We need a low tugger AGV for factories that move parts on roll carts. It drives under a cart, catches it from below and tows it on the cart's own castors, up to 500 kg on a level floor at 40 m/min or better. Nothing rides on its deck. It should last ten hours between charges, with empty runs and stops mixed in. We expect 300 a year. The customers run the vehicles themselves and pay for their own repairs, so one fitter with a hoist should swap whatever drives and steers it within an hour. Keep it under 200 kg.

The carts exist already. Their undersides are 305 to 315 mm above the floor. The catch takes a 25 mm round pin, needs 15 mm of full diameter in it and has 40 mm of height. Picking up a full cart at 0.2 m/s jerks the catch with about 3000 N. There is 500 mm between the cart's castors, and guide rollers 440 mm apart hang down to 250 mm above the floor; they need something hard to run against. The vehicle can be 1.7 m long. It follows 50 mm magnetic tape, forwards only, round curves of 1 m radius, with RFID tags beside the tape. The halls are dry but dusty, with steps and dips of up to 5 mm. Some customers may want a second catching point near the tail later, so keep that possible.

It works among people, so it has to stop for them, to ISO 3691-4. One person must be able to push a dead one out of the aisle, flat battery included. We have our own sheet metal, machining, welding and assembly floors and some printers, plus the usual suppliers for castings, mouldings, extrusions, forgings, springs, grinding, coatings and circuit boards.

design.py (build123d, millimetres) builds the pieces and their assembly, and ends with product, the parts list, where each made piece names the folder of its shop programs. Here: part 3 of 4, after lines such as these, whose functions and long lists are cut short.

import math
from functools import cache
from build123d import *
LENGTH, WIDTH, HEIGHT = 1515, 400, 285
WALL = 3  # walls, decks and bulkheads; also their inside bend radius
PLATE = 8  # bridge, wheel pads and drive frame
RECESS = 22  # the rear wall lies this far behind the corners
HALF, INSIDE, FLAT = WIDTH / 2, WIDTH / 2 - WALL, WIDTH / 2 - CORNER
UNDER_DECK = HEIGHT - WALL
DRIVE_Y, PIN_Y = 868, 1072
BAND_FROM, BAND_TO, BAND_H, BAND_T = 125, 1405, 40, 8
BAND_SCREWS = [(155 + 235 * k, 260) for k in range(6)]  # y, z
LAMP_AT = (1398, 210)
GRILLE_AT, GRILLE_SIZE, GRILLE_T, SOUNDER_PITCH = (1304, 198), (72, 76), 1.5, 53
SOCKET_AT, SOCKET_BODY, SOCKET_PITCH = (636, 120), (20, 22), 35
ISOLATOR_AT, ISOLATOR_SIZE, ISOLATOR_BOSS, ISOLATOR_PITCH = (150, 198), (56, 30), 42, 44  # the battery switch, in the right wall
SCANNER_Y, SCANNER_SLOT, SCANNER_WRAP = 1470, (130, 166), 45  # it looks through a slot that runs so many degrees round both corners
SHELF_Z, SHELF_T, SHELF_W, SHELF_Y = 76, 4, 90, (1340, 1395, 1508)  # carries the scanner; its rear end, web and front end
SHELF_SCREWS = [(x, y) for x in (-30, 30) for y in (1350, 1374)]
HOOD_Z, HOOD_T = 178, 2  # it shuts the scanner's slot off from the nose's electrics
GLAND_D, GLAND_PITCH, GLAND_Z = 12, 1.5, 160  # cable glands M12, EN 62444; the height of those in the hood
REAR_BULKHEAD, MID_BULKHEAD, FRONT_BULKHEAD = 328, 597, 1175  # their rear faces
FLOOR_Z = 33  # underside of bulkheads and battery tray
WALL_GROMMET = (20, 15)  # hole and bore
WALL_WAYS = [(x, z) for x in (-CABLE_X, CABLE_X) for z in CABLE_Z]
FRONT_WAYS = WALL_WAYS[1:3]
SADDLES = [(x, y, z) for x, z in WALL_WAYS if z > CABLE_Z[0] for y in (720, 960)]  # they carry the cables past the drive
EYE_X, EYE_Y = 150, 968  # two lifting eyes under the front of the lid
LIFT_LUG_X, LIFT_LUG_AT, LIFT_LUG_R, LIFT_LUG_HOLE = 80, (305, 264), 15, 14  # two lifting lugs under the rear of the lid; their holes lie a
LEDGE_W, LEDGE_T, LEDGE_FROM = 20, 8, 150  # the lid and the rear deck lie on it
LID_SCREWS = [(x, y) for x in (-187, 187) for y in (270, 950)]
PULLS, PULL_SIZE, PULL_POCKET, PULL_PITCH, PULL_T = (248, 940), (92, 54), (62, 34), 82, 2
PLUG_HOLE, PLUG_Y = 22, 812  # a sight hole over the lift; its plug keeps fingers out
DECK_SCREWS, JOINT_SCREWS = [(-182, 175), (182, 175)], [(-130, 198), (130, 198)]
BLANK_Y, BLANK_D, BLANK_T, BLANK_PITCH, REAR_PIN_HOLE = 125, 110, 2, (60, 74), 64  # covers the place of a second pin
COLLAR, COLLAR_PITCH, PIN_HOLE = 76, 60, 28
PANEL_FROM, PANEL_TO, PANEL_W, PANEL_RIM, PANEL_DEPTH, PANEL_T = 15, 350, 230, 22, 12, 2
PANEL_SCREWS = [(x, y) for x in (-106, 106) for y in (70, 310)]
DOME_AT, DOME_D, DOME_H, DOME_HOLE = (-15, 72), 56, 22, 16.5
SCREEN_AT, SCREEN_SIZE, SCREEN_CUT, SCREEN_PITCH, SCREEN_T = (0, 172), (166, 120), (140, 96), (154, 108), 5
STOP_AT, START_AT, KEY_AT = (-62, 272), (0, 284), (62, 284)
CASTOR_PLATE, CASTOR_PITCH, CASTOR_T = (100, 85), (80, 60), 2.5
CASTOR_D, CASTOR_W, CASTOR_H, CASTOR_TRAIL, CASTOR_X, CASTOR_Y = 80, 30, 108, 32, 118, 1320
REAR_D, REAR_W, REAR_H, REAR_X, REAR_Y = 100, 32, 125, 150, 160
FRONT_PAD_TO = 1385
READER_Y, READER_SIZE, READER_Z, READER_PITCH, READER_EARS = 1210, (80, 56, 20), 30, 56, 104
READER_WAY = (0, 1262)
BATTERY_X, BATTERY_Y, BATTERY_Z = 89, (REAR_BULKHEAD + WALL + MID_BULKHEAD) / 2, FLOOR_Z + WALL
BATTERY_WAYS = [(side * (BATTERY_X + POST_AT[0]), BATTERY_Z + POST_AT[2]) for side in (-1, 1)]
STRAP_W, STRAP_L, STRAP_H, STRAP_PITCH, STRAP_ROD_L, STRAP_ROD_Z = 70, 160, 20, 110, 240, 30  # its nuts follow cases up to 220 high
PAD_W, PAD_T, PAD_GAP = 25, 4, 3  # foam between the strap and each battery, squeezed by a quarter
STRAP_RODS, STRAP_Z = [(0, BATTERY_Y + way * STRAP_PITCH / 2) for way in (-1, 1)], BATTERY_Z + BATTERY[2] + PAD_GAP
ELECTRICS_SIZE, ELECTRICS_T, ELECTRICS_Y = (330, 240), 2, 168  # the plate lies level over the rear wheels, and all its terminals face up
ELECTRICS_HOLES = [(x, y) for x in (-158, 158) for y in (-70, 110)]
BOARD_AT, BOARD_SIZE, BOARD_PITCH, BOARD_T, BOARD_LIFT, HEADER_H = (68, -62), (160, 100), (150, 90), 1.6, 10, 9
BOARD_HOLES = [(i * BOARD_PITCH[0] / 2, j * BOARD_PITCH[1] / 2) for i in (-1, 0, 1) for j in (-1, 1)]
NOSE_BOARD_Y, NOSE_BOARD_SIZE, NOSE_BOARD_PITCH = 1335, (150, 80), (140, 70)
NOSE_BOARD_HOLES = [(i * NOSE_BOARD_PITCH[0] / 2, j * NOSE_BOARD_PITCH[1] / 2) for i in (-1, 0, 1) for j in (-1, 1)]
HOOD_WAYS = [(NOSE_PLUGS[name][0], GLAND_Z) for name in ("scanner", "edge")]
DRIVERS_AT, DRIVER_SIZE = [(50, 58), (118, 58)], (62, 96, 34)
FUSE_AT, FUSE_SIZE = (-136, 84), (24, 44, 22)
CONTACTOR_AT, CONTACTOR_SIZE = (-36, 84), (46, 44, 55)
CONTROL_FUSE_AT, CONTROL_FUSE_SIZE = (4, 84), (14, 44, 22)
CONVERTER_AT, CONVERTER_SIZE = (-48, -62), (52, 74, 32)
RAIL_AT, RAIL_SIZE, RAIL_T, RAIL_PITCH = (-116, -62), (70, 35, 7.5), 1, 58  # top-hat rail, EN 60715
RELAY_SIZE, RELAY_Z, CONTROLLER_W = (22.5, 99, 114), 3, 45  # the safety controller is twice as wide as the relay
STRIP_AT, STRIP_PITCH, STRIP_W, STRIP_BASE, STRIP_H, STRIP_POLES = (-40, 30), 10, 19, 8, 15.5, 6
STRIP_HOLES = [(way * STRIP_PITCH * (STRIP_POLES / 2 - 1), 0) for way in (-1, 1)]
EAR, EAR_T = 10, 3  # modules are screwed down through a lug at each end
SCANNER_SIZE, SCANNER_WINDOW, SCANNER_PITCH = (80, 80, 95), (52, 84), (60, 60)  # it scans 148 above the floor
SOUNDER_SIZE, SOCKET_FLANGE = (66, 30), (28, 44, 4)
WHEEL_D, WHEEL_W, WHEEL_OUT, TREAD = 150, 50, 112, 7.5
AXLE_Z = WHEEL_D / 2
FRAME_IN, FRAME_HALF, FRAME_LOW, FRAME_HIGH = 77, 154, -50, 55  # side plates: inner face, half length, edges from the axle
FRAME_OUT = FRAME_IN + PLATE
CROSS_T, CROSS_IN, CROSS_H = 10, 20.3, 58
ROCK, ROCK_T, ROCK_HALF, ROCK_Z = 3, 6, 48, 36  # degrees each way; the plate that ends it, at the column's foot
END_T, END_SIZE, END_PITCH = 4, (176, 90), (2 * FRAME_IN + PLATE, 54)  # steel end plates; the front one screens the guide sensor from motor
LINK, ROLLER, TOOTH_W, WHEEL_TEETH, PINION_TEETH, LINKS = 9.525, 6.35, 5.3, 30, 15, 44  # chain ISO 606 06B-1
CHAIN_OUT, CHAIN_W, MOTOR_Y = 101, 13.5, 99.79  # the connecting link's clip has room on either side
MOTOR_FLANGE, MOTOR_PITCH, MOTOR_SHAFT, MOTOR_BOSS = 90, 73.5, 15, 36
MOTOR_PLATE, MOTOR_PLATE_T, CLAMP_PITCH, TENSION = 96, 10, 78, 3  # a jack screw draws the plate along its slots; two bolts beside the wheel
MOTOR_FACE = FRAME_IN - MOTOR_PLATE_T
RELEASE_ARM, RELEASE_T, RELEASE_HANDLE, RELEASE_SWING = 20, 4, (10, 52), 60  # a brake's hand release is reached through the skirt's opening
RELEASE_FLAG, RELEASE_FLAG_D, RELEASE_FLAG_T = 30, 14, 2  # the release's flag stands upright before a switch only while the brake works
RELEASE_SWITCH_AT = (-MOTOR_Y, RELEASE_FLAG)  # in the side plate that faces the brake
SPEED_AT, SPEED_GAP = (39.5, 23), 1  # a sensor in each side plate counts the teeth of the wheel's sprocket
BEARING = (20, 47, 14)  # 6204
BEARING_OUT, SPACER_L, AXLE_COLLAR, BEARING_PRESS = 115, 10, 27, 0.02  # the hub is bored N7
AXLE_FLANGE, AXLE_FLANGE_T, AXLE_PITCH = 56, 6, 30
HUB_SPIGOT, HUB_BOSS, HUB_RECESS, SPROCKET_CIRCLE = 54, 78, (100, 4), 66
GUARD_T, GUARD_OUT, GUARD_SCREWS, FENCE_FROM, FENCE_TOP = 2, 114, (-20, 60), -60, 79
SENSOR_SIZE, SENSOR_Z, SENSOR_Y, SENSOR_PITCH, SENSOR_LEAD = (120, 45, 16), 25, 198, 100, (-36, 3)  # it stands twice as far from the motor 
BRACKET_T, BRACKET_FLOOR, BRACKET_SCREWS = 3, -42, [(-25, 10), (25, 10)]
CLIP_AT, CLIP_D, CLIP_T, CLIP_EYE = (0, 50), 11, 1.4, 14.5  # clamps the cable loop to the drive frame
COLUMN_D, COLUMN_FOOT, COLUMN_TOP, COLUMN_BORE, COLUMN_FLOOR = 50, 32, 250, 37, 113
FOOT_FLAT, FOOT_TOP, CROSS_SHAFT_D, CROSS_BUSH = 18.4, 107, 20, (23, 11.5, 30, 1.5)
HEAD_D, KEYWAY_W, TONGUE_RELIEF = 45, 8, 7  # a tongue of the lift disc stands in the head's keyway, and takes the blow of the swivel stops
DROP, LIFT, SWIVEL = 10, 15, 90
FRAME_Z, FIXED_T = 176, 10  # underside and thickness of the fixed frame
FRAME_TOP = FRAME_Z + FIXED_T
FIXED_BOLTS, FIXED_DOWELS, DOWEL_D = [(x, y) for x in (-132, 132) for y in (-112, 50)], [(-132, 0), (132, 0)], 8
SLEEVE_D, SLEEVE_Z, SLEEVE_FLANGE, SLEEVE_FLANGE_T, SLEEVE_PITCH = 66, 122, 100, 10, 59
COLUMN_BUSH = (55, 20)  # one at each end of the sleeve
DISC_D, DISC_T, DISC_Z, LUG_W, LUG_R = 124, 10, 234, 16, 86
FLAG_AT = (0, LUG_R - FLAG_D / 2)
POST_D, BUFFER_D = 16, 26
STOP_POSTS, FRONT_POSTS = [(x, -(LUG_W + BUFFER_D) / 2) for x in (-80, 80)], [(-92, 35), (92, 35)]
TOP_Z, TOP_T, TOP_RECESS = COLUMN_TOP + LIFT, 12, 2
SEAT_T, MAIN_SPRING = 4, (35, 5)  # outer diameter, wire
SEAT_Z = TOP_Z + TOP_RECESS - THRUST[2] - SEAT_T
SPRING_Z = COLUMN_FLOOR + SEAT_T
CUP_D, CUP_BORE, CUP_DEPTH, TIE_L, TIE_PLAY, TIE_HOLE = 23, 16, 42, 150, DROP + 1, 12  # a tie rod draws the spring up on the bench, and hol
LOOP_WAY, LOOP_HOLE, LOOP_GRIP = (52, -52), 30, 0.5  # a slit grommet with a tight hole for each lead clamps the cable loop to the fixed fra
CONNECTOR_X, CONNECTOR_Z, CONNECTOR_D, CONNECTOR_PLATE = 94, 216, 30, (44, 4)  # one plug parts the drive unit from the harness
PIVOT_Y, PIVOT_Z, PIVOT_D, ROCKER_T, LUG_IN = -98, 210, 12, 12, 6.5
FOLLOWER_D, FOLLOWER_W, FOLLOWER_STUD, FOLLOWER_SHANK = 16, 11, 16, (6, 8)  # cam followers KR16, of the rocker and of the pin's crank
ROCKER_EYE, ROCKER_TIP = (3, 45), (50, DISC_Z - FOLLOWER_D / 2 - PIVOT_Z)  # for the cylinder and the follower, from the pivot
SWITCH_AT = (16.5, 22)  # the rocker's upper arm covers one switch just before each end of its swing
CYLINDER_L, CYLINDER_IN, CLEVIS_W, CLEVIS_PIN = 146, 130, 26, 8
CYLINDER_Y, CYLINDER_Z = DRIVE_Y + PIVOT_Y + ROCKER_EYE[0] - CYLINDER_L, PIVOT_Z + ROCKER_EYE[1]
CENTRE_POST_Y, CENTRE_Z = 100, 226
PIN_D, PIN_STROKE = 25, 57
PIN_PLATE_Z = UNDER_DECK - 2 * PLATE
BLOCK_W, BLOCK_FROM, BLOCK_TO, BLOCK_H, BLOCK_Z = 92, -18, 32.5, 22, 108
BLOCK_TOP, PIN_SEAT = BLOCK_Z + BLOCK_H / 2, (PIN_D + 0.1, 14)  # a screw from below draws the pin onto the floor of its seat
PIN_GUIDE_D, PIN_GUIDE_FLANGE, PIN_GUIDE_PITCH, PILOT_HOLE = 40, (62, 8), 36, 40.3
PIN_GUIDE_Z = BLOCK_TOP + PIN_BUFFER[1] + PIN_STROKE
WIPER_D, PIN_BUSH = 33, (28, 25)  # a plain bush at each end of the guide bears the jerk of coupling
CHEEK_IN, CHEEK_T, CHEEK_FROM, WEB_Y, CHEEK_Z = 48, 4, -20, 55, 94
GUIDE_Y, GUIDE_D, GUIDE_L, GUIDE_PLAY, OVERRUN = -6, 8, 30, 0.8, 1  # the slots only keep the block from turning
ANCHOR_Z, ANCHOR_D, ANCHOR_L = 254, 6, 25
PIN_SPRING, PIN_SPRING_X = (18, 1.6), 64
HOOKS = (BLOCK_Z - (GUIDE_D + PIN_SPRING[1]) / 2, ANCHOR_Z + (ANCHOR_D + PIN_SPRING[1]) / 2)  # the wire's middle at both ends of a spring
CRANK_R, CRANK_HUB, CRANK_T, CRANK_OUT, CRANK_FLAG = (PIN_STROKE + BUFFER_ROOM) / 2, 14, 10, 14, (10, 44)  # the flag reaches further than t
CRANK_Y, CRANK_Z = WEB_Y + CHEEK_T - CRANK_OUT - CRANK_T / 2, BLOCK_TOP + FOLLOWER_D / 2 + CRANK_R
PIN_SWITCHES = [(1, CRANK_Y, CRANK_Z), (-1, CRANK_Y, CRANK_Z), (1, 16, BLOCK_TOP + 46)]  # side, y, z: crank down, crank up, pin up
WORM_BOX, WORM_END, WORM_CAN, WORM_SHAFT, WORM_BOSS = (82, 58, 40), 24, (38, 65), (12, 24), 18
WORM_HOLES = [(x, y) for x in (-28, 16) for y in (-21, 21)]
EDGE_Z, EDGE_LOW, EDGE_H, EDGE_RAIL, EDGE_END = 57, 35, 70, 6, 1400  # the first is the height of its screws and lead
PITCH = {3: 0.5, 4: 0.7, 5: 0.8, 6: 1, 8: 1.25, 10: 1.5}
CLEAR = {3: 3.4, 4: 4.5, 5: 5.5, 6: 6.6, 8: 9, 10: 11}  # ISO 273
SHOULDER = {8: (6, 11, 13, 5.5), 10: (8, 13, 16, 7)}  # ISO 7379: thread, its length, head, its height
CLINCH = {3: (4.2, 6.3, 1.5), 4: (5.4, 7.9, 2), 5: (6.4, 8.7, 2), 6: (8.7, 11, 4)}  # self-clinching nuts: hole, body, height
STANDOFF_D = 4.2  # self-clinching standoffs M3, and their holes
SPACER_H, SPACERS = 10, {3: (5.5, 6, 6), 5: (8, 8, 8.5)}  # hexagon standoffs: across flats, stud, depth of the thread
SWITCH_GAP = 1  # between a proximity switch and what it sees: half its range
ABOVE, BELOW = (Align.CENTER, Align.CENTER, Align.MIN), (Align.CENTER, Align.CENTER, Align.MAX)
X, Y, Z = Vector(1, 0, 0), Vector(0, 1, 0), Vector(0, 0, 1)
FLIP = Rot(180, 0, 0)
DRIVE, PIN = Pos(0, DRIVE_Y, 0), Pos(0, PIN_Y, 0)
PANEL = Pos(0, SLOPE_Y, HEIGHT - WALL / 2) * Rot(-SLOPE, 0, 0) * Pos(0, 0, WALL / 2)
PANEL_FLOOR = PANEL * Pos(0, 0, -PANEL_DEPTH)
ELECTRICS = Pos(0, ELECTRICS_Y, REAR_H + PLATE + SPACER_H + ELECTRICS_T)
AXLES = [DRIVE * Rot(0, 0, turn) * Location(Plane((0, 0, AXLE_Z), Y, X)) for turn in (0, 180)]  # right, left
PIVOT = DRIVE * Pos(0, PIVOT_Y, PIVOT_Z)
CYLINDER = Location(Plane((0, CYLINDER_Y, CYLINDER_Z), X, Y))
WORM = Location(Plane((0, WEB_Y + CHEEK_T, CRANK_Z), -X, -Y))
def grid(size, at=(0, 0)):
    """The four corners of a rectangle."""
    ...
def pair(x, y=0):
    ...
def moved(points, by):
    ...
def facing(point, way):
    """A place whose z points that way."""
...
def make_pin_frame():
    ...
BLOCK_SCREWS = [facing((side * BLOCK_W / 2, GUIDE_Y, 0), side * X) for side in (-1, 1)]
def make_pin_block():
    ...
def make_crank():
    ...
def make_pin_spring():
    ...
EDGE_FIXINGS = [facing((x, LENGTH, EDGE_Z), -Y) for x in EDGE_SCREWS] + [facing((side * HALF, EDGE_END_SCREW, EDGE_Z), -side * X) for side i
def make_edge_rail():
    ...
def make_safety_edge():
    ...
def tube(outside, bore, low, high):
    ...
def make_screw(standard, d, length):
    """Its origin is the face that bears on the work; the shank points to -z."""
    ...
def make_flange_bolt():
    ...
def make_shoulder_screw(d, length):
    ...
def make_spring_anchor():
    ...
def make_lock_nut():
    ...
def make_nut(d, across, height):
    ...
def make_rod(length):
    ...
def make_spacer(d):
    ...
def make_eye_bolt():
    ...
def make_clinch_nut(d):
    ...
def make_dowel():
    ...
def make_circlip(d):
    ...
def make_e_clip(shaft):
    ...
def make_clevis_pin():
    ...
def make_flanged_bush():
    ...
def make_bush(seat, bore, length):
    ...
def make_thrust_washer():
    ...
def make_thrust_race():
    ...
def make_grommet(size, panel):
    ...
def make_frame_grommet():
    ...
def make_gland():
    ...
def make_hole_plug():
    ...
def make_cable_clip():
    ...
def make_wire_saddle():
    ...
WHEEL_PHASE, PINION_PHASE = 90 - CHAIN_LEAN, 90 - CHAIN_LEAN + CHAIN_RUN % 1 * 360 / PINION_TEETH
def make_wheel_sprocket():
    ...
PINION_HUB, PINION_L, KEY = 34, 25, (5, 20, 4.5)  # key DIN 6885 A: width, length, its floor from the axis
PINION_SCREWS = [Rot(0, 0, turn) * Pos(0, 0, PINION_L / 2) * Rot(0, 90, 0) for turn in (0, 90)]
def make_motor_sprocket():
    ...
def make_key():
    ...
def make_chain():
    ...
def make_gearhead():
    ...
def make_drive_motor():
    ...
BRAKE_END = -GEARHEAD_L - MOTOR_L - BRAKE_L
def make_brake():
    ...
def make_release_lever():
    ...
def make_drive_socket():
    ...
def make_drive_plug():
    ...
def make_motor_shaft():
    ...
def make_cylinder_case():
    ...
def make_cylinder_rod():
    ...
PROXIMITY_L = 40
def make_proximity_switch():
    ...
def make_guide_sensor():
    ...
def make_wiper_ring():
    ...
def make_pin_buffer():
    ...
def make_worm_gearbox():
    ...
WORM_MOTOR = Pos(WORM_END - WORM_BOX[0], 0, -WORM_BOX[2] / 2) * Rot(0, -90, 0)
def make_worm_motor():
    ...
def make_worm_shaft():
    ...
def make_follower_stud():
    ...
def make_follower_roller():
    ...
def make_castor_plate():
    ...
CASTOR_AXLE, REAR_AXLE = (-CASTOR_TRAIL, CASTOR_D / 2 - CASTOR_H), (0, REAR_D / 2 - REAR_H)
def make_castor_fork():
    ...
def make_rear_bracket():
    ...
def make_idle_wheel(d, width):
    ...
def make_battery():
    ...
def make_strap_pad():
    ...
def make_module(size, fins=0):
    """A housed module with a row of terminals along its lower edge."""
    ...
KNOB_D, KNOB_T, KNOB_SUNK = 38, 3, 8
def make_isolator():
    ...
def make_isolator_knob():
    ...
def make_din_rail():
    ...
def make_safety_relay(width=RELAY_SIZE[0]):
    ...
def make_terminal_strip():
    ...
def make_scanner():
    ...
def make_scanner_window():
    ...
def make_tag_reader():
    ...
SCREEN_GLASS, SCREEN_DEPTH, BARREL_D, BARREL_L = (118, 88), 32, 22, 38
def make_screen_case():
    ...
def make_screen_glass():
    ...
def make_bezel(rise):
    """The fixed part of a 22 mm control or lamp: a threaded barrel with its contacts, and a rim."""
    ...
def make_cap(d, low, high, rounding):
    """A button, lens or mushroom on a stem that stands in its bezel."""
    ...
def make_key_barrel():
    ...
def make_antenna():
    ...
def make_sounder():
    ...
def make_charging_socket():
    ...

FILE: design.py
def make_flush_pull():
    width, length = PULL_POCKET
    with BuildPart() as pull:
        with BuildSketch():
            RectangleRounded(*PULL_SIZE, 4)
            holes(pair(PULL_PITCH / 2), CLEAR[4])
        extrude(amount=PULL_T)
        with BuildSketch():
            RectangleRounded(width + 4, length + 4, 5)
        extrude(amount=-16)
        with BuildSketch(Plane.XY.offset(PULL_T)):
            RectangleRounded(width, length, 3)
        extrude(amount=-16, mode=Mode.SUBTRACT)
        with Locations((0, length / 2 - 5, 0)):
            Box(width + 2, 10, PULL_T, align=ABOVE)  # the lip that the fingers hook under
    return pull.part


# ================================================================ where the copies stand
def on(place, points, z=0, turn=Location()):
    """Places at these points of a frame."""
    return [place * Pos(x, y, z) * turn for x, y in points]


def each(places, *inner):
    return [place * at for place in places for at in inner]


FLOOR, SIDES = Location(), (-1, 1)
WHEELS = each(AXLES, Rot(0, 0, WHEEL_PHASE))
MOTORS = each(AXLES, Pos(MOTOR_Y, 0, MOTOR_FACE))
RELEASES = each(MOTORS, Pos(0, 0, BRAKE_END) * Rot(0, 0, -RELEASE_SWING / 2))
MOTOR_SHAFTS = each(MOTORS, Rot(0, 0, PINION_PHASE))
PINIONS = each(MOTOR_SHAFTS, Pos(0, 0, CHAIN_OUT - MOTOR_FACE) * FLIP)
BEARINGS = each(WHEELS, Pos(0, 0, BEARING_OUT), Pos(0, 0, BEARING_OUT + BEARING[2] + SPACER_L))
WASHER_OUT = BEARING_OUT + 2 * BEARING[2] + SPACER_L
CROSS = DRIVE * Location(Plane((0, 0, AXLE_Z), -X, Y))
CROSS_ENDS = [CROSS, CROSS * Rot(0, 180, 0)]
SENSOR = CROSS * Pos(0, SENSOR_UP, SENSOR_Y)
CLIP = DRIVE * Pos(*CLIP_AT, AXLE_Z + FRAME_HIGH)
CONNECTOR = DRIVE * facing((CONNECTOR_X, LOOP_WAY[1], CONNECTOR_Z), X)
TIE_NUT = DRIVE * Pos(0, 0, SEAT_Z - CUP_DEPTH + TIE_PLAY)
LUGS = [PIVOT * Rot(0, 0, turn) for turn in (0, 180)]
CLEVISES = [CYLINDER * Pos(0, 0, z) * Rot(0, 90, 0) for z in (0, CYLINDER_L)]
# Each proximity switch, of rocker, swivel, pin unit and brake releases: its place on the plate that holds it, its face from there, and the plate's thickness
PROXIMITY = ([(at, 0.5, PLATE) for at in each(LUGS, facing((LUG_IN, *SWITCH_AT), X))] + [(DRIVE * facing((0, CENTRE_POST_Y, CENTRE_Z), Y), LUG_R + SWITCH_GAP - CENTRE_POST_Y, PLATE)]
             + [(PIN * facing((side * CHEEK_IN, y, z), side * X), (CRANK_FLAG[1] if y == CRANK_Y else BLOCK_W / 2) + SWITCH_GAP - CHEEK_IN, CHEEK_T) for side, y, z in PIN_SWITCHES]
             + [(at, RELEASE_FLAG_T - MOTOR_FACE - BRAKE_END + SWITCH_GAP - FRAME_IN, PLATE) for at in each(AXLES[::-1], Pos(*RELEASE_SWITCH_AT, FRAME_IN))])
SPEED_SENSORS = each(AXLES, Pos(*SPEED_AT, CHAIN_OUT - TOOTH_W / 2 - SPEED_GAP) * FLIP)
POSTS = STOP_POSTS + FRONT_POSTS
CRANK_SHAFT = PIN * WORM * Rot(0, 0, -90)
CRANK = CRANK_SHAFT * Pos(0, 0, CRANK_OUT)
FOLLOWERS = [CRANK * Pos(-CRANK_R, 0, CRANK_T), PIVOT * facing((ROCKER_T / 2, *ROCKER_TIP), X)]
FOLLOWER_NUTS = [at * Pos(0, 0, -thickness) * FLIP for at, thickness in zip(FOLLOWERS, (CRANK_T, ROCKER_T))]
BLOCK = PIN * Pos(0, 0, BLOCK_Z)
CASTORS, REAR_CASTORS = on(FLOOR, pair(CASTOR_X, CASTOR_Y), CASTOR_H), on(FLOOR, pair(REAR_X, REAR_Y), REAR_H)
BATTERIES = [Pos(side * BATTERY_X, BATTERY_Y, BATTERY_Z) * Rot(0, 0, 90 - 90 * side) for side in SIDES]
STRAP = Pos(0, BATTERY_Y, STRAP_Z)
EYES = on(FLOOR, pair(EYE_X, EYE_Y), FRAME_TOP + PLATE)
GLANDS = [facing((x, FRONT_PAD_TO + HOOD_T, z), Y) for x, z in HOOD_WAYS] + on(FLOOR, [READER_WAY], CASTOR_H + PLATE)
BOARD = ELECTRICS * Pos(*BOARD_AT, BOARD_LIFT)
RAIL = ELECTRICS * Pos(*RAIL_AT)
RELAYS = on(RAIL, [(-CONTROLLER_W / 2 - 0.2, 0), (RELAY_SIZE[0] / 2 + 0.2, 0)])  # relay, controller
NOSE_BOARD, SCANNER = Pos(0, NOSE_BOARD_Y, CASTOR_H + PLATE + SPACER_H), Pos(0, SCANNER_Y, SHELF_Z + SHELF_T)
READER, SCREEN = Pos(0, READER_Y, READER_Z), PANEL_FLOOR * Pos(*SCREEN_AT)
STOP, START, KEY_SWITCH, DOME = on(PANEL_FLOOR, [STOP_AT, START_AT, KEY_AT, DOME_AT])
LAMPS = [facing((side * HALF, *LAMP_AT), side * X) for side in SIDES]
GRILLE, SOCKET = [Location(Plane((-HALF, *at), -Y, -X)) for at in (GRILLE_AT, SOCKET_AT)]
ISOLATOR = Location(Plane((INSIDE, *ISOLATOR_AT), Y, X))
GROMMETS = [facing((x, y, z), Y) for y, ways in ((REAR_BULKHEAD, WALL_WAYS + BATTERY_WAYS), (MID_BULKHEAD, WALL_WAYS), (FRONT_BULKHEAD, FRONT_WAYS)) for x, z in ways]
MOTOR_BOLTS = each(MOTORS, *[Pos(0, way * CLAMP_PITCH / 2, MOTOR_PLATE_T + PLATE) for way in SIDES])
SPRING_ANCHORS = [PIN * facing((side * (CHEEK_IN + CHEEK_T), GUIDE_Y, ANCHOR_Z), side * X) for side in SIDES]

# name: standard, thread, length, places
SCREWS = {
    "Band screw": ("ISO10642", 5, 16, [facing((side * (HALF + BAND_T), y, z), side * X) for side in SIDES for y, z in BAND_SCREWS]),
    "Lid screw": ("ISO7380", 5, 10, on(FLOOR, LID_SCREWS, HEIGHT)),
    "Deck screw": ("ISO7380", 8, 12, on(FLOOR, DECK_SCREWS, HEIGHT)),
    "Joint screw": ("ISO7380", 5, 8, on(FLOOR, JOINT_SCREWS, HEIGHT)),
    "Cover screw": ("ISO7380", 4, 8, on(FLOOR, grid(BLANK_PITCH, (0, BLANK_Y)), HEIGHT + BLANK_T)),
    "Pull screw": ("ISO7380", 4, 8, on(FLOOR, [at for y in PULLS for at in pair(PULL_PITCH / 2, y)], HEIGHT + PULL_T)),
    "Collar screw": ("ISO7380", 6, 25, on(PIN, grid((COLLAR_PITCH, COLLAR_PITCH)), HEIGHT + WALL)),
    "Panel screw": ("ISO7380", 4, 8, on(PANEL, PANEL_SCREWS, PANEL_T)),
    "Screen screw": ("ISO7380", 4, 10, on(SCREEN, grid(SCREEN_PITCH), SCREEN_T)),
    "Grille screw": ("ISO7380", 4, 10, on(GRILLE, grid((SOUNDER_PITCH, SOUNDER_PITCH)), GRILLE_T)),
    "Socket screw": ("ISO7380", 3, 8, on(SOCKET, [(0, way * SOCKET_PITCH / 2) for way in SIDES], SOCKET_FLANGE[2])),
    "Isolator screw": ("ISO7380", 5, 10, on(ISOLATOR, grid((ISOLATOR_PITCH, ISOLATOR_PITCH)), WALL)),
    "Castor screw": ("ISO7380", 8, 12, [at for castor in CASTORS + REAR_CASTORS for at in on(castor, grid(CASTOR_PITCH[::-1]), -CASTOR_T, FLIP)]),
    "Reader bracket screw": ("ISO4762", 5, 12, on(FLOOR, pair(READER_EARS / 2, READER_Y), CASTOR_H - 5, FLIP)),
    "Reader screw": ("TAPPING", 4.2, 25, on(READER, pair(READER_PITCH / 2), 4, FLIP)),
    "Scanner screw": ("ISO7380", 5, 10, on(SCANNER, grid(SCANNER_PITCH), -SHELF_T, FLIP)),
    "Shelf screw": ("ISO4762", 5, 12, on(FLOOR, SHELF_SCREWS, CASTOR_H - SHELF_T, FLIP)),
    "Edge screw": ("ISO7380", 4, 8, each(EDGE_FIXINGS, Pos(0, 0, WALL))),
    "Strip screw": ("ISO4762", 3, 12, on(ELECTRICS, moved(STRIP_HOLES, STRIP_AT), STRIP_BASE)),
    "Rail screw": ("ISO7380", 4, 8, on(RAIL, pair(RAIL_PITCH / 2), RAIL_T)),
    "Module screw": ("ISO7380", 4, 8, on(ELECTRICS, MODULE_SCREWS, EAR_T)),
    "Board screw": ("ISO7380", 3, 6, on(BOARD, BOARD_HOLES, BOARD_T) + on(NOSE_BOARD, NOSE_BOARD_HOLES, BOARD_T)),
    "Plate screw": ("ISO7380", 5, 8, on(ELECTRICS, ELECTRICS_HOLES)),
    "Gearhead screw": ("ISO10642", 8, 20, [at for motor in MOTORS for at in on(motor, grid((MOTOR_PITCH, MOTOR_PITCH)), MOTOR_PLATE_T - 0.2)]),
    "End plate screw": ("ISO7380", 4, 10, [at for end in CROSS_ENDS for at in on(end, grid(END_PITCH), FRAME_HALF + END_T)]),
    "Jack screw": ("ISO4762", 5, 20, each(CROSS_ENDS, Pos(*JACK_AT, FRAME_HALF + END_T))),
    "Sprocket set screw": ("ISO4026", 5, 6, each(PINIONS, *[at * Pos(0, 0, r + 6) for at, r in zip(PINION_SCREWS, (KEY[2] + KEY[0], MOTOR_SHAFT / 2))])),
    "Axle screw": ("ISO4762", 6, 12, [at for axle in AXLES for at in on(axle, grid((AXLE_PITCH, AXLE_PITCH)), FRAME_OUT + AXLE_FLANGE_T)]),
    "Sprocket screw": ("ISO7380", 6, 16, each(WHEELS, *[Rot(0, 0, 90 * k) * Pos(SPROCKET_CIRCLE / 2, 0, CHAIN_OUT - TOOTH_W / 2) * FLIP for k in range(4)])),
    "Wheel screw": ("ISO7380", 8, 16, each(AXLES, Pos(0, 0, WASHER_OUT + 2))),

    "Guard screw": ("ISO7380", 4, 8, each(AXLES, *[facing((x, FRAME_HIGH + GUARD_T, FRAME_IN + PLATE / 2), Y) for x in GUARD_SCREWS])),
    "Sensor bracket screw": ("ISO7380", 5, 8, on(CROSS, BRACKET_SCREWS, FRAME_HALF + END_T + BRACKET_T)),
    "Sensor screw": ("ISO7380", 4, 20, on(SENSOR, SENSOR_HOLES, SENSOR_SIZE[2])),
    "Clip screw": ("ISO7380", 5, 8, [CLIP * Pos(0, CLIP_EYE, 2 * CLIP_T)]),
    "Flag screw": ("ISO7380", 6, 20, on(DRIVE, [FLAG_AT], DISC_Z + DISC_T)),
    "Sleeve screw": ("ISO4762", 8, 20, on(DRIVE, grid((SLEEVE_PITCH, SLEEVE_PITCH)), FRAME_TOP)),
    "Post screw": ("ISO10642", 8, 20, on(DRIVE, POSTS, FRAME_Z, FLIP) + on(DRIVE, POSTS, TOP_Z + TOP_T)),
    "Drive bolt": ("ISO4762", 10, 20, on(DRIVE, FIXED_BOLTS, FRAME_TOP + PLATE + 2)),
    "Guide screw": ("ISO4762", 5, 14, on(PIN, grid((PIN_GUIDE_PITCH, PIN_GUIDE_PITCH)), PIN_PLATE_Z - PIN_GUIDE_FLANGE[1], FLIP)),
    "Gearbox screw": ("ISO7380", 5, 12, on(PIN * WORM, WORM_HOLES, CHEEK_T)),
    "Crank set screw": ("ISO4026", 5, 8, [CRANK * facing((WORM_SHAFT[0] / 2 - 1 + 8, 0, CRANK_T / 2), X)]),
    "Pin screw": ("ISO7380", 8, 20, [BLOCK * Pos(0, 0, -BLOCK_H / 2) * FLIP]),
}
# The screws are locked against shaking, but for those at ABS housings, which the compound would crack.
LOCKED = set(SCREWS) - {"Screen screw", "Grille screw", "Reader screw"}
# Screws that end in a clinch nut: what they clamp, and the sheet that holds each nut
CLINCHED = {
    "Band screw": (BAND_T + WALL, 6 * ["Left side"] + 6 * ["Right side"]),
    "Cover screw": (BLANK_T + WALL, 4 * ["Rear deck"]),
    "Pull screw": (PULL_T + WALL, 4 * ["Lid"]),
    "Panel screw": (PANEL_T + WALL, 4 * ["Front deck"]),
    "Screen screw": (SCREEN_T + PANEL_T, 4 * ["Panel tray"]),
    "Module screw": (EAR_T + ELECTRICS_T, len(MODULE_SCREWS) * ["Electrical plate"]),
    "Rail screw": (RAIL_T + ELECTRICS_T, 2 * ["Electrical plate"]),
    "Strip screw": (STRIP_BASE + ELECTRICS_T, 2 * ["Electrical plate"]),
}


def screws(name):
    *size, places = SCREWS[name]
    return [at * make_screw(*size) for at in places]


def clinch_nuts(d):
    """The place and the sheet of each nut of this size."""
    if d == 6:
        return [(at, "Battery tray") for at in on(FLOOR, STRAP_RODS, FLOOR_Z, FLIP)]
    return [(at * Pos(0, 0, -grip) * FLIP, sheet) for name, (grip, sheets) in CLINCHED.items() if SCREWS[name][1] == d for at, sheet in zip(SCREWS[name][3], sheets)]


if __name__ == "__main__":
    ledge, side_plate, cross_plate, axle, hub, tyre = make_ledge(), make_drive_side_plate(), make_cross_plate(), make_axle(), make_wheel_hub(), make_tyre()
    spacer, guard, lug, post, motor_plate, end_plate = make_bearing_spacer(), make_chain_guard(), make_rocker_lug(), make_post(), make_motor_plate(), make_end_plate()
    pin_spring, chain, big_sprocket, small_sprocket = make_pin_spring(), make_chain(), make_wheel_sprocket(), make_motor_sprocket()
    thrust = DRIVE * Pos(0, 0, SEAT_Z + SEAT_T)

    assembly = Compound(children=[
        # welded body
        FLOOR * make_left_side(),  # Left side-1
        FLOOR * make_right_side(),  # Right side-1
        FLOOR * make_nose(),  # Nose-1
        FLOOR * make_rear_wall(),  # Rear wall-1
        FLOOR * make_front_deck(),  # Front deck-1
        Pos(0, REAR_BULKHEAD, 0) * make_rear_bulkhead(),  # Rear bulkhead-1
        Pos(0, MID_BULKHEAD, 0) * make_mid_bulkhead(),  # Mid bulkhead-1
        Pos(0, FRONT_BULKHEAD, 0) * make_front_bulkhead(),  # Front bulkhead-1
        Pos(0, REAR_BULKHEAD + WALL, FLOOR_Z) * make_battery_tray(),  # Battery tray-1
        *[Pos(0, 0, UNDER_DECK - LEDGE_T / 2) * Rot(0, turn, 0) * ledge for turn in (180, 0)],  # Ledge
        Pos(0, RECESS + WALL, UNDER_DECK - LEDGE_T) * make_rear_ledge(),  # Rear ledge-1
        Pos(0, 0, REAR_H) * make_rear_pad(),  # Rear pad-1
        Pos(0, 0, CASTOR_H) * make_front_pad(),  # Front pad-1
        Pos(0, DRIVE_Y, FRAME_TOP) * make_bridge(),  # Bridge-1
        Pos(0, CYLINDER_Y, CYLINDER_Z) * make_cylinder_lug(),  # Cylinder lug-1
        Pos(0, DRIVE_Y + CENTRE_POST_Y, FRAME_TOP + PLATE) * make_switch_post(),  # Switch post-1
        Pos(0, PIN_Y, UNDER_DECK - PLATE) * make_pin_beam(),  # Pin beam-1
        FLOOR * make_scanner_hood(),  # Scanner hood-1
        *[Pos(side * LIFT_LUG_X, *LIFT_LUG_AT) * make_lifting_lug() for side in SIDES],  # Lifting lug
        *[at * Rot(0, 0, 90) * make_eye_bolt() for at in EYES],  # Lifting eye
        # covers and trim
        Pos(0, 0, UNDER_DECK) * make_lid(),  # Lid-1
        Pos(0, 0, UNDER_DECK) * make_rear_deck(),  # Rear deck-1
        Pos(0, 0, UNDER_DECK) * make_joint_strip(),  # Joint strip-1
        Pos(0, BLANK_Y, HEIGHT) * make_blanking_cover(),  # Blanking cover-1
        Pos(0, PIN_Y, HEIGHT) * make_pin_collar(),  # Pin collar-1
        Pos(-HALF, 0, 0) * make_left_band(),  # Left band-1
        Pos(HALF, 0, 0) * make_right_band(),  # Right band-1
        GRILLE * make_grille(),  # Grille-1
        *[Pos(0, y, HEIGHT) * make_flush_pull() for y in PULLS],  # Flush pull
        Pos(0, PLUG_Y, HEIGHT) * make_hole_plug(),  # Hole plug-1
        # control panel and signals
        PANEL * make_panel_bezel(),  # Panel bezel-1
        PANEL * make_panel_tray(),  # Panel tray-1
        SCREEN * make_screen_case(),  # Touch screen-1
        SCREEN * make_screen_glass(),  # Touch screen glass-1
        STOP * make_bezel(8),  # Emergency stop switch-1
        STOP * make_cap(40, 12, 24, 7),  # Emergency stop button-1
        START * make_bezel(9),  # Start switch-1
        START * make_cap(20.8, 2, 10, 1),  # Start button-1
        KEY_SWITCH * make_bezel(9),  # Key switch-1
        KEY_SWITCH * make_key_barrel(),  # Key barrel-1
        *[at * make_bezel(5) for at in LAMPS],  # Signal lamp
        *[at * make_cap(20.8, 2, 8, 4) for at in LAMPS],  # Lamp lens
        *[at * Pos(0, 0, -WALL) * FLIP * make_nut(BARREL_D, 27, 4) for at in LAMPS],  # Lamp nut
        *[at * Pos(0, 0, -PANEL_T) * FLIP * make_nut(BARREL_D, 27, 4) for at in (STOP, START, KEY_SWITCH)],  # Panel nut
        DOME * make_antenna(),  # Antenna-1
        DOME * Pos(0, 0, -PANEL_T) * FLIP * make_nut(16, 22, 5),  # Antenna nut-1
        GRILLE * Pos(0, 0, -WALL) * make_sounder(),  # Sounder-1
        SOCKET * make_charging_socket(),  # Charging socket-1
        ISOLATOR * make_isolator(),  # Battery isolator-1
        ISOLATOR * Pos(0, 0, -KNOB_SUNK) * make_isolator_knob(),  # Battery isolator knob-1
        # idle wheels
        *[at * make_castor_plate() for at in CASTORS],  # Castor plate
        *[at * make_castor_fork() for at in CASTORS],  # Castor fork
        *[at * facing((0, *CASTOR_AXLE), X) * make_idle_wheel(CASTOR_D, CASTOR_W) for at in CASTORS],  # Castor wheel
        *[at * make_rear_bracket() for at in REAR_CASTORS],  # Rear wheel bracket
        *[at * facing((0, *REAR_AXLE), X) * make_idle_wheel(REAR_D, REAR_W) for at in REAR_CASTORS],  # Rear wheel
        # batteries, electrics and sensors
        *[at * make_battery() for at in BATTERIES],  # Battery
        *[at * make_strap_pad() for at in on(STRAP, pair((STRAP_W - PAD_W) / 2))],  # Strap pad
        STRAP * make_battery_strap(),  # Battery strap-1
        *[at * make_rod(STRAP_ROD_L) for at in on(FLOOR, STRAP_RODS, STRAP_ROD_Z + STRAP_ROD_L)],  # Strap rod, nylon patch
        *[at * make_lock_nut() for at in on(FLOOR, STRAP_RODS, STRAP_Z + WALL)],  # Strap nut
        ELECTRICS * make_electrical_plate(),  # Electrical plate-1
        *[at * make_spacer(5) for at in on(ELECTRICS, ELECTRICS_HOLES, -ELECTRICS_T - SPACER_H)],  # Plate standoff
        *[at * tube(STANDOFF_D, 3, 0, ELECTRICS_T + BOARD_LIFT) for at in on(BOARD, BOARD_HOLES, -BOARD_LIFT - ELECTRICS_T)],  # Board standoff
        BOARD * make_control_board(),  # Control board-1
        *[at * make_module(DRIVER_SIZE, 7) for at in on(ELECTRICS, DRIVERS_AT)],  # Motor driver
        ELECTRICS * Pos(*FUSE_AT) * make_module(FUSE_SIZE),  # Main fuse-1
        ELECTRICS * Pos(*CONTACTOR_AT) * make_module(CONTACTOR_SIZE),  # Contactor-1
        ELECTRICS * Pos(*CONTROL_FUSE_AT) * make_module(CONTROL_FUSE_SIZE),  # Control fuse-1
        ELECTRICS * Pos(*CONVERTER_AT) * make_module(CONVERTER_SIZE, 6),  # Converter-1
        RAIL * make_din_rail(),  # Relay rail-1
        RELAYS[0] * make_safety_relay(),  # Safety relay-1
        RELAYS[1] * make_safety_relay(CONTROLLER_W),  # Safety controller-1
        ELECTRICS * Pos(*STRIP_AT) * make_terminal_strip(),  # Power terminal strip-1
        *[at * make_spacer(3) for at in on(NOSE_BOARD, NOSE_BOARD_HOLES, -SPACER_H)],  # Nose board standoff
        NOSE_BOARD * make_nose_board(),  # Nose board-1
        *[at * make_grommet(WALL_GROMMET, WALL) for at in GROMMETS],  # Bulkhead grommet
        *[at * make_gland() for at in GLANDS],  # Cable gland
        *[at * Pos(0, 0, -HOOD_T) * FLIP * make_nut(GLAND_D, 15, 3) for at in GLANDS[:2]],  # Gland nut
        DRIVE * Pos(*LOOP_WAY, FRAME_Z) * make_frame_grommet(),  # Frame grommet-1
        *[Location(Plane((math.copysign(INSIDE, x), y, z), Y, -x * X)) * make_wire_saddle() for x, y, z in SADDLES],  # Wire saddle
        FLOOR * make_scanner_shelf(),  # Scanner shelf-1
        SCANNER * make_scanner(),  # Laser scanner-1
        SCANNER * make_scanner_window(),  # Laser scanner window-1
        Pos(0, READER_Y, CASTOR_H) * make_reader_bracket(),  # Reader bracket-1
        READER * make_tag_reader(),  # Tag reader-1
        # drive unit: right side, then left
        *[at * Pos(0, 0, FRAME_IN) * side_plate for at in AXLES],  # Drive side plate
        *[at * Pos(0, 0, CROSS_IN) * cross_plate for at in CROSS_ENDS],  # Cross plate
        DRIVE * Pos(0, 0, ROCK_Z) * make_rock_plate(),  # Rock plate-1
        DRIVE * Pos(0, 0, AXLE_Z + FRAME_HIGH) * make_clip_plate(),  # Clip plate-1
        *[at * Pos(0, 0, FRAME_HALF) * end_plate for at in CROSS_ENDS],  # End plate
        CROSS * make_cross_shaft(),  # Cross shaft-1
        *[at * Pos(0, 0, cross_shaft_grooves()[1][1]) * make_circlip(CROSS_SHAFT_D) for at in CROSS_ENDS],  # Cross shaft circlip
        *[at * make_gearhead() for at in MOTORS],  # Drive gearhead
        *[at * make_drive_motor() for at in MOTORS],  # Drive motor
        *[at * make_brake() for at in MOTORS],  # Drive brake
        *[at * make_release_lever() for at in RELEASES],  # Brake release lever
        *[at * motor_plate for at in MOTORS],  # Motor plate
        *[at * make_motor_shaft() for at in MOTOR_SHAFTS],  # Drive motor shaft
        *[at * make_flange_bolt() for at in MOTOR_BOLTS],  # Motor bolt, thread lock
        *[at * make_key() for at in MOTOR_SHAFTS],  # Key
        *[at * small_sprocket for at in PINIONS],  # Motor sprocket
        *[at * Pos(0, 0, CHAIN_OUT) * chain for at in AXLES],  # Chain
        *[at * axle for at in AXLES],  # Axle
        *[at * hub for at in WHEELS],  # Wheel hub
        *[at * Pos(0, 0, WHEEL_OUT + WHEEL_W / 2) * FLIP * tyre for at in WHEELS],  # Tyre
        *[at * Pos(0, 0, CHAIN_OUT) * big_sprocket for at in WHEELS],  # Wheel sprocket
        *[at * tube(28.6, BEARING[0], 0, BEARING[2]) for at in BEARINGS],  # Wheel bearing inner ring
        *[at * tube(BEARING[1], 28.7, 0, BEARING[2]) for at in BEARINGS],  # Wheel bearing outer ring
        *[at * Pos(0, 0, BEARING_OUT + BEARING[2]) * spacer for at in AXLES],  # Bearing spacer
        *[at * Pos(0, 0, hub_profiles()[2][1]) * make_circlip(BEARING[1]) for at in WHEELS],  # Hub circlip
        *[at * Pos(0, 0, WASHER_OUT) * tube(24, 8.4, 0, 2) for at in AXLES],  # End washer
        *[at * guard for at in AXLES],  # Chain guard
        *[at * make_proximity_switch() for at in SPEED_SENSORS],  # Wheel speed sensor
        *[at * Pos(*SPEED_AT, FRAME_OUT) * make_nut(8, 13, 4) for at in AXLES],  # Speed sensor nut
        CROSS * make_sensor_bracket(),  # Sensor bracket-1
        SENSOR * make_guide_sensor(),  # Guide sensor-1
        CLIP * make_cable_clip(),  # Cable clip-1
        # column, suspension and lift
        DRIVE * make_column(),  # Column-1
        *[at * Pos(0, 0, FOOT_FLAT) * make_flanged_bush() for at in CROSS_ENDS],  # Rocking bush
        DRIVE * Pos(0, 0, DISC_Z) * make_lift_disc(),  # Lift disc-1
        DRIVE * Pos(*FLAG_AT, DISC_Z) * make_centre_flag(),  # Centre flag-1
        DRIVE * Pos(0, 0, column_groove()[1]) * Rot(0, 0, 180) * make_circlip(HEAD_D),  # Disc circlip-1
        DRIVE * make_sleeve(),  # Sleeve-1
        *[DRIVE * Pos(0, 0, z) * make_bush(COLUMN_BUSH[0], COLUMN_D + 0.04, COLUMN_BUSH[1]) for z in (SLEEVE_Z + 1, DISC_Z - DROP - 1 - COLUMN_BUSH[1])],  # Column bush
        DRIVE * Pos(0, 0, FRAME_Z) * make_fixed_frame(),  # Fixed frame-1
        *[at * make_dowel() for at in on(DRIVE, FIXED_DOWELS, FRAME_TOP - PLATE)],  # Dowel
        *[at * tube(20, 10.5, 0, 2) for at in on(DRIVE, FIXED_BOLTS, FRAME_TOP + PLATE)],  # Drive washer
        *[at * Pos(LUG_IN, 0, 0) * lug for at in LUGS],  # Rocker lug
        DRIVE * Pos(CONNECTOR_X, LOOP_WAY[1], CONNECTOR_Z) * make_connector_plate(),  # Connector plate-1
        CONNECTOR * make_drive_socket(),  # Drive socket-1
        CONNECTOR * Pos(0, 0, CONNECTOR_PLATE[1]) * make_nut(CONNECTOR_D, 36, 5),  # Drive socket nut-1
        CONNECTOR * make_drive_plug(),  # Drive plug-1
        *[at * post for at in on(DRIVE, POSTS, FRAME_TOP)],  # Post
        *[at * tube(BUFFER_D, POST_D, 0, TOP_Z - FRAME_TOP) for at in on(DRIVE, STOP_POSTS, FRAME_TOP)],  # Swivel buffer
        DRIVE * Pos(0, 0, TOP_Z) * make_top_plate(),  # Top plate-1
        DRIVE * Pos(0, 0, SPRING_Z) * make_suspension_spring(),  # Suspension spring-1
        DRIVE * Pos(0, 0, SEAT_Z) * make_spring_seat(),  # Spring seat-1
        DRIVE * Pos(0, 0, COLUMN_FLOOR) * make_spring_foot(),  # Spring foot-1
        DRIVE * Pos(0, 0, COLUMN_FLOOR + 1 + TIE_L) * make_rod(TIE_L),  # Tie rod, thread lock-1
        DRIVE * Pos(0, 0, COLUMN_FLOOR + spring_foot_profile()[-1][1]) * make_nut(6, 10, 5.2),  # Jam nut-1
        TIE_NUT * make_lock_nut(),  # Tie nut-1
        thrust * make_thrust_washer(),  # Thrust bearing shaft washer-1
        thrust * make_thrust_race(),  # Thrust bearing housing washer-1
        PIVOT * make_rocker(),  # Rocker-1
        PIVOT * facing((-ROCKER_T / 2, 0, 0), X) * make_bush(PIVOT_D + 2, PIVOT_D + 0.03, ROCKER_T),  # Rocker bush-1
        PIVOT * facing((-LUG_IN - PLATE, 0, 0), X) * make_pivot_pin(),  # Pivot pin-1
        PIVOT * Location(Plane((pivot_pin_profile()[1][1] - LUG_IN - PLATE, 0, 0), Y, X)) * make_e_clip(PIVOT_D),  # Pivot clip-1
        CYLINDER * make_cylinder_case(),  # Lift cylinder-1
        CYLINDER * make_cylinder_rod(),  # Lift cylinder rod-1
        *[at * Pos(0, 0, -CLEVIS_W / 2) * make_clevis_pin() for at in CLEVISES],  # Clevis pin
        *[at * Pos(0, 0, CLEVIS_W / 2 + 0.3) * Rot(0, 0, 90) * make_e_clip(CLEVIS_PIN) for at in CLEVISES],  # Clevis clip
        *[at * Pos(0, 0, face) * make_proximity_switch() for at, face, _ in PROXIMITY],  # Proximity switch
        *[at * Pos(0, 0, plate) * make_nut(8, 13, 4) for at, _, plate in PROXIMITY],  # Proximity switch nut
        # tow pin unit
        PIN * Pos(0, 0, PIN_PLATE_Z) * make_pin_plate(),  # Pin plate-1
        PIN * make_pin_frame(),  # Pin frame-1
        PIN * make_pin_guide(),  # Pin guide-1
        *[PIN * Pos(0, 0, z) * make_bush(PIN_BUSH[0], PIN_D + 0.03, PIN_BUSH[1]) for z in (PIN_GUIDE_Z + 1, UNDER_DECK - PLATE - 1 - PIN_BUSH[1])],  # Pin bush
        PIN * Pos(0, 0, UNDER_DECK - PLATE) * make_wiper_ring(),  # Wiper ring-1
        PIN * Pos(0, 0, HEIGHT) * make_tow_pin(),  # Tow pin-1
        BLOCK * make_pin_block(),  # Pin block-1
        PIN * Pos(0, 0, BLOCK_TOP) * make_pin_buffer(),  # Pin buffer-1
        *[BLOCK * at * make_shoulder_screw(GUIDE_D, GUIDE_L) for at in BLOCK_SCREWS],  # Block shoulder screw, thread lock
        *[at * make_spring_anchor() for at in SPRING_ANCHORS],  # Spring anchor, thread lock
        *[at * pin_spring for at in on(PIN, pair(PIN_SPRING_X, GUIDE_Y), HOOKS[0], Rot(0, 0, 90))],  # Pin spring
        PIN * WORM * make_worm_gearbox(),  # Pin gearbox-1
        PIN * WORM * WORM_MOTOR * make_worm_motor(),  # Pin motor-1
        CRANK_SHAFT * make_worm_shaft(),  # Pin motor shaft-1
        CRANK * make_crank(),  # Crank-1
        *[at * make_follower_stud() for at in FOLLOWERS],  # Cam follower stud
        *[at * make_follower_roller() for at in FOLLOWERS],  # Cam follower roller
        *[at * make_nut(6, 10, 3) for at in FOLLOWER_NUTS],  # Cam follower nut, thread lock
        # bumper
        FLOOR * make_edge_rail(),  # Safety edge rail-1
        FLOOR * make_safety_edge(),  # Safety edge-1
        # clinch nuts and screws
        *[at * make_clinch_nut(3) for at, _ in clinch_nuts(3)],  # Clinch nut M3
        *[at * make_clinch_nut(4) for at, _ in clinch_nuts(4)],  # Clinch nut M4
        *[at * make_clinch_nut(5) for at, _ in clinch_nuts(5)],  # Clinch nut M5
        *[at * make_clinch_nut(6) for at, _ in clinch_nuts(6)],  # Clinch nut M6
        *screws("Band screw"),  # Band screw, thread lock
        *screws("Lid screw"),  # Lid screw, thread lock
        *screws("Deck screw"),  # Deck screw, thread lock
        *screws("Joint screw"),  # Joint screw, thread lock
        *screws("Cover screw"),  # Cover screw, thread lock
        *screws("Pull screw"),  # Pull screw, thread lock
        *screws("Collar screw"),  # Collar screw, thread lock
        *screws("Panel screw"),  # Panel screw, thread lock
        *screws("Screen screw"),  # Screen screw
        *screws("Grille screw"),  # Grille screw
        *screws("Socket screw"),  # Socket screw, thread lock
        *screws("Isolator screw"),  # Isolator screw, thread lock
        *screws("Castor screw"),  # Castor screw, thread lock
        *screws("Reader bracket screw"),  # Reader bracket screw, thread lock
        *screws("Reader screw"),  # Reader screw
        *screws("Scanner screw"),  # Scanner screw, thread lock
        *screws("Shelf screw"),  # Shelf screw, thread lock
        *screws("Edge screw"),  # Edge screw, thread lock
        *screws("Strip screw"),  # Strip screw, thread lock
        *screws("Rail screw"),  # Rail screw, thread lock
        *screws("Module screw"),  # Module screw, thread lock
        *screws("Board screw"),  # Board screw, thread lock
        *screws("Plate screw"),  # Plate screw, thread lock
        *screws("Gearhead screw"),  # Gearhead screw, thread lock
        *screws("End plate screw"),  # End plate screw, thread lock
        *screws("Jack screw"),  # Jack screw, thread lock
        *screws("Sprocket set screw"),  # Sprocket set screw, thread lock
        *screws("Axle screw"),  # Axle screw, thread lock
        *screws("Sprocket screw"),  # Sprocket screw, thread lock
        *screws("Wheel screw"),  # Wheel screw, thread lock
        *screws("Guard screw"),  # Guard screw, thread lock
        *screws("Sensor bracket screw"),  # Sensor bracket screw, thread lock
        *screws("Sensor screw"),  # Sensor screw, thread lock
        *screws("Clip screw"),  # Clip screw, thread lock
        *screws("Flag screw"),  # Flag screw, thread lock
        *screws("Sleeve screw"),  # Sleeve screw, thread lock
        *screws("Post screw"),  # Post screw, thread lock
        *screws("Drive bolt"),  # Drive bolt, thread lock
        *screws("Guide screw"),  # Guide screw, thread lock
        *screws("Gearbox screw"),  # Gearbox screw, thread lock
        *screws("Crank set screw"),  # Crank set screw, thread lock
        *screws("Pin screw"),  # Pin screw, thread lock
    ])

    # ------------------------------------------------------------ pieces
    YELLOW, BLUE, STEEL = "#dcab14 paint", "#26324c paint", "mild steel S235"
    MOTOR_BOLT, BLOCK_SCREW, ANCHOR, STUD_NUT, TIE_ROD = [f"{name}, thread lock" for name in ("Motor bolt", "Block shoulder screw", "Spring anchor", "Cam follower nut", "Tie rod")]
    STRAP_ROD = "Strap rod, nylon patch"  # DIN 267-28 at its lower end: a liquid compound would crack the batteries' ABS cases
    FOLLOWER, DRIVE_MOTOR = ("Cam follower stud", "Cam follower roller"), ("Drive gearhead", "Drive motor", "Drive brake", "Brake release lever", "Drive motor shaft")

    def label(screw):
        return f"{screw}, thread lock" if screw in LOCKED else screw

    def made(material, finish, *names):
        return {name: {"folder": name.lower().replace(" ", "_"), "material": material, "finish": finish} for name in names}

    def unit(bought, *parts):
        """A bought unit; each of its parts as name, material, finish, grams and, if it has any, threads."""
        return {name: {"bought": bought, "material": material, "finish": finish, "grams": grams, **({"threads": threads} if threads else {})}
                for name, material, finish, grams, *threads in parts}

    def thread(d, start, end, male=False, pitch=None):
        return {"male": male, "d": d, "pitch": pitch or PITCH[d], "from": list(start), "to": list(end)}

    def tapped(d, points, depth):
        return [thread(d, (x, y, 0), (x, y, -depth)) for x, y in points]

    def shoulder_screw(name, d, length, grams):
        size, reach, _, _ = SHOULDER[d]
        return unit(f"shoulder screw {d} x {length}, M{size}, ISO 7379, 12.9", (name, "alloy steel 12.9", "blackened steel", grams, thread(size, (0, 0, -2.6), (0, 0, -reach), True)))

    def standoff(name, d, grams):
        across, stud, depth = SPACERS[d]
        return unit(f"male-female hexagon standoff M{d} x {SPACER_H} + {stud}, {across} across flats, brass",
                    (name, "brass", "nickel", grams, thread(d, (0, 0, -1.5 * PITCH[d]), (0, 0, -stud), True), thread(d, (0, 0, SPACER_H), (0, 0, SPACER_H - depth))))

    barrel, ring = thread(BARREL_D, (0, 0, 0), (0, 0, -16), True, 1), thread(BARREL_D, (0, 0, 0), (0, 0, 4), pitch=1)
    BODY = ["Left side", "Right side", "Nose", "Rear wall", "Front deck", "Rear bulkhead", "Mid bulkhead", "Front bulkhead", "Battery tray", "Ledge", "Rear ledge",
            "Rear pad", "Front pad", "Bridge", "Cylinder lug", "Switch post", "Pin beam", "Scanner hood", "Lifting lug"]
    pieces = {
        **made(STEEL, YELLOW, *BODY, "Lid", "Rear deck", "Joint strip", "Blanking cover"),
        **made(STEEL, BLUE, "Left band", "Right band"),

        **made("steel DC01", "#56647a paint", "Panel bezel", "Panel tray"),
        **made("steel DC01", "black paint", "Grille", "Chain guard"),
        **made(STEEL, "black paint", "Drive side plate", "Cross plate", "Rock plate", "Clip plate", "Fixed frame", "Rocker lug", "Connector plate", "Battery strap", "Scanner shelf"),
        **made(STEEL, "zinc steel", "Pin collar", "Pin plate", "Pin frame", "Top plate", "Rocker", "Crank", "Motor plate", "End plate"),
        **made("free-cutting steel 11SMnPb30", "zinc steel", "Post", "Spring seat", "Spring foot", "Centre flag", "Bearing spacer"),
        **made("steel C45", "blackened steel", "Axle", "Cross shaft", "Pivot pin", "Sleeve", "Pin guide"),
        **made("steel C45", "ground steel", "Column"),
        **made("hardened shaft steel", "ground steel", "Tow pin"),
        **made("wear steel 450 HB", "blackened steel", "Lift disc"),
        **made("aluminium 6061-T6", "aluminium", "Wheel hub", "Pin block"),
        **made("galvanised steel DX51D", "zinc steel", "Electrical plate"),
        **made("stainless steel 304", "stainless steel", "Sensor bracket"),
        **made("spring steel", "blackened steel", "Suspension spring", "Pin spring"),
        **made("TPU", "#3a2420 plastic", "Tyre"),
        **made("PA12", "grey plastic", "Reader bracket"),
        **made("FR4", "green", "Control board", "Nose board"),
        **{label(name): {"bought": f"{standard} {'' if standard == 'TAPPING' else 'M'}{d}x{length}"} for name, (standard, d, length, _) in SCREWS.items()},
        **{name: {"bought": "BEARING 6204"} for name in ("Wheel bearing inner ring", "Wheel bearing outer ring")},
        **{f"Clinch nut M{d}": {"bought": f"CLINCH M{d}"} for d in CLINCH},
        **standoff("Plate standoff", 5, 4.64),
        **standoff("Nose board standoff", 3, 2.23),
        STRAP_ROD: {"bought": f"ROD M6x{STRAP_ROD_L}"},
        TIE_ROD: {"bought": f"ROD M6x{TIE_L}"},
        **{name: {"bought": "ISO7040 M6"} for name in ("Strap nut", "Tie nut")},
        STUD_NUT: {"bought": "ISO4035 M6"},
        "Jam nut": {"bought": "ISO4032 M6"},
        **unit("eye bolt DIN580 M8, 140 kg, steel C15E, zinc-plated", ("Lifting eye", "forged steel C15E", "zinc steel", 47, thread(8, (0, 0, -13), (0, 0, 0), True))),
        "Board standoff": {"bought": f"STANDOFF M3x{ELECTRICS_T + BOARD_LIFT}"},
        "Dowel": {"bought": "ISO2338 8x16"},
        "Drive washer": {"bought": "ISO7089 M10"},
        "Pivot clip": {"bought": "DIN6799 9"},
        "Clevis clip": {"bought": "DIN6799 6"},
        **{name: {"bought": "ISO4035 M8x1"} for name in ("Proximity switch nut", "Speed sensor nut")},
        "Cable gland": {"bought": f"GLAND M{GLAND_D}"},
        **unit("lock nut for a cable gland M12 x 1.5", ("Gland nut", "brass", "nickel", 2, thread(GLAND_D, (0, 0, 0), (0, 0, 3), pitch=GLAND_PITCH))),
        **shoulder_screw(BLOCK_SCREW, GUIDE_D, GUIDE_L, 19),
        **unit(f"anchor post for tension springs 6 x {ANCHOR_L}, M4", (ANCHOR, "steel", "blackened steel", 8, thread(4, (0, 0, 0), (0, 0, -CHEEK_T - 1), True))),
        **unit("hex flange bolt M8 x 16, class 8.8, zinc plated, DIN 6921", (MOTOR_BOLT, "steel, class 8.8", "zinc steel", 15.5, thread(8, (0, 0, -2.5), (0, 0, -16), True))),
        **unit("shaft circlip DIN 471 20 x 1.2", ("Cross shaft circlip", "spring steel", "blackened steel", 1.3)),
        **unit("shaft circlip DIN 471 45 x 1.75", ("Disc circlip", "spring steel", "blackened steel", 7.5)),
        **unit("bore circlip DIN 472 47 x 1.75", ("Hub circlip", "spring steel", "blackened steel", 6)),
        **unit("large washer ISO 7093 M8 x 24", ("End washer", "steel", "zinc steel", 6)),
        **unit("clevis pin 8 x 30, grooved for an E-clip", ("Clevis pin", "steel", "zinc steel", 14)),
        **unit("key DIN 6885 form A, 5 x 5 x 20", ("Key", "steel C45", "steel", 3.7)),
        **unit("flanged composite bush 20 x 23 x 11.5, flange 30", ("Rocking bush", "steel, bronze and PTFE", "bronze", 12)),
        **unit("wrapped composite bush 50 x 55 x 20", ("Column bush", "steel, bronze and PTFE", "bronze", 63)),
        **unit("wrapped composite bush 12 x 14 x 12", ("Rocker bush", "steel, bronze and PTFE", "bronze", 3.6)),
        **unit("thrust ball bearing 51104", *[(f"Thrust bearing {part} washer", "bearing steel 100Cr6", "ground steel", grams) for part, grams in (("shaft", 15), ("housing", 24))]),
        **unit("wrapped composite bush 25 x 28 x 25", ("Pin bush", "steel, bronze and PTFE", "bronze", 24)),
        **unit("wiper ring 25 x 33 x 7", ("Wiper ring", "rubber NBR", "black rubber", 2)),
        **unit("rubber buffer ring 38 x 24.5 x 12, NBR 80 Shore A", ("Pin buffer", "rubber NBR", "black rubber", 10)),
        **unit("rubber buffer sleeve 26 x 16", ("Swivel buffer", "rubber NBR", "black rubber", 32)),
        **unit("rubber grommet for a 20 mm hole, 20 x 15, 3 mm panel", ("Bulkhead grommet", "rubber", "black rubber", 2)),
        **unit("slit strain-relief grommet for a 30 mm hole, 10 mm panel, three cables of 6, 6 and 4.5 mm", ("Frame grommet", "rubber", "black rubber", 12)),
        **unit("nylon P-clip 11 mm, 12 wide, M5, black", ("Cable clip", "PA6", "black plastic", 1.4)),
        **unit("self-adhesive nylon wire saddle 15 mm", ("Wire saddle", "PA6", "white plastic", 1.5)),
        **unit("roller chain 06B-1, simplex, 44 pitches", ("Chain", "steel", "steel", 172)),
        **unit("plate sprocket 06B-1, 30 teeth, finish-bored 54 with four holes", ("Wheel sprocket", "steel C45", "steel", 153)),
        **unit("sprocket 06B-1, 15 teeth, bore 15, keyway 5", ("Motor sprocket", "steel C45", "steel", 162,
               *[thread(5, (at * Pos(0, 0, PINION_HUB / 2)).position, (at * Pos(0, 0, MOTOR_SHAFT / 2)).position) for at in PINION_SCREWS])),
        **unit("brushless gear motor 24 V 100 W 3000 rpm, 4.3 N m after its 15:1 spur gearhead, Hall encoder, spring brake 0.5 N m with latching hand release and switch flag",
               ("Drive gearhead", "aluminium", "aluminium", 1300, *tapped(8, grid((MOTOR_PITCH, MOTOR_PITCH)), 16)),
               ("Drive motor", "aluminium", "black paint", 1500), ("Drive brake", "steel", "black paint", 650), ("Brake release lever", "steel", "red paint", 60),
               ("Drive motor shaft", "steel", "steel", 110)),
        **unit("electric cylinder 24 V 40 W, 1500 N, 6 mm/s, stroke 25, self-locking",
               ("Lift cylinder", "aluminium", "aluminium", 720), ("Lift cylinder rod", "stainless steel 304", "stainless steel", 180)),
        **unit("inductive proximity switch M8 x 1, 24 V, 2 mm on all metals, with plug", ("Proximity switch", "brass", "nickel", 12, thread(8, (0, 0, 0), (0, 0, PROXIMITY_L - 6), True, 1))),
        **unit("gear-tooth Hall sensor M8 x 1, 24 V, down to standstill, with plug", ("Wheel speed sensor", "brass", "nickel", 12, thread(8, (0, 0, 0), (0, 0, PROXIMITY_L - 6), True, 1))),
        **unit("worm gear motor 24 V 45 W 20 rpm, 8 N m, 82 x 58, shaft 12 mm, self-locking, suppressed",
               ("Pin gearbox", "zinc alloy", "zinc alloy", 560, *tapped(5, WORM_HOLES, 10)), ("Pin motor", "steel", "nickel", 290), ("Pin motor shaft", "steel", "steel", 55)),
        **unit("cam follower KR16 with needle rollers, 16 x 11, stud 6 h7 x 16 with M6 x 8, 3.1 kN",
               (FOLLOWER[0], "bearing steel", "ground steel", 8, thread(6, (0, 0, -FOLLOWER_SHANK[1]), (0, 0, -FOLLOWER_STUD), True)), (FOLLOWER[1], "bearing steel", "ground steel", 12)),
        **unit("foam safety bumper 70 high on its rail, bent R100, 140 deep in front and 12 at the sides, 70 of give in front after it switches, four-wire, two channels, ISO 13856-3",
               ("Safety edge rail", "aluminium", "black paint", 380, *[thread(4, at.position, (at * Pos(0, 0, -EDGE_RAIL)).position) for at in EDGE_FIXINGS]),
               ("Safety edge", "foam", "black rubber", 700)),
        **unit("swivel castor, top plate 100 x 85, 80 x 30 polyurethane, 120 kg",
               ("Castor plate", "steel", "zinc steel", 250), ("Castor fork", "steel", "zinc steel", 300), ("Castor wheel", "polyurethane", "#3a2420 plastic", 150)),
        **unit("fixed castor, top plate 100 x 85, 100 x 32 polyurethane, 150 kg", ("Rear wheel bracket", "steel", "zinc steel", 334), ("Rear wheel", "polyurethane", "#3a2420 plastic", 256)),
        **unit("sealed AGM lead battery 12 V 75 Ah", ("Battery", "ABS", "dark grey plastic", 23000)),
        **unit("self-adhesive foam strip 160 x 25 x 4", ("Strap pad", "foam", "black rubber", 2)),
        **unit("brushless motor driver 24 V 15 A, RS-485, two-channel safe torque off, brake output with its own supply, inrush limiter", ("Motor driver", "aluminium", "black paint", 260)),
        **unit("fuse holder with fuse 30 A 32 V", ("Main fuse", "PA6", "black plastic", 35)),
        **unit("fuse holder with fuse 10 A 32 V", ("Control fuse", "PA6", "black plastic", 20)),
        **unit("rotary battery isolator switch 48 V 100 A, flush",
               ("Battery isolator", "PA6", "black plastic", 130, *tapped(5, grid((ISOLATOR_PITCH, ISOLATOR_PITCH)), 10)), ("Battery isolator knob", "PA6", "red plastic", 8)),
        **unit("DC contactor 24 V 50 A, with mirror contact", ("Contactor", "PA6", "grey plastic", 220)),
        **unit("DC/DC converter 18-36 V to 24 V 6 A", ("Converter", "aluminium", "aluminium", 220)),
        **unit("safety relay 24 V for DIN rail, two channels with cross-short detection, monitored or automatic reset, three safety contacts 6 A, one signal contact",
               ("Safety relay", "PA6", "yellow plastic", 190)),
        **unit("safety controller 24 V 3 W for DIN rail, PL d, 12 safe inputs, two of them speed monitors, four safe outputs 2 A, one signal output",
               ("Safety controller", "PA6", "yellow plastic", 300)),
        **unit("top-hat rail 35 x 7.5, EN 60715, 70 long", ("Relay rail", "steel", "zinc steel", 25)),
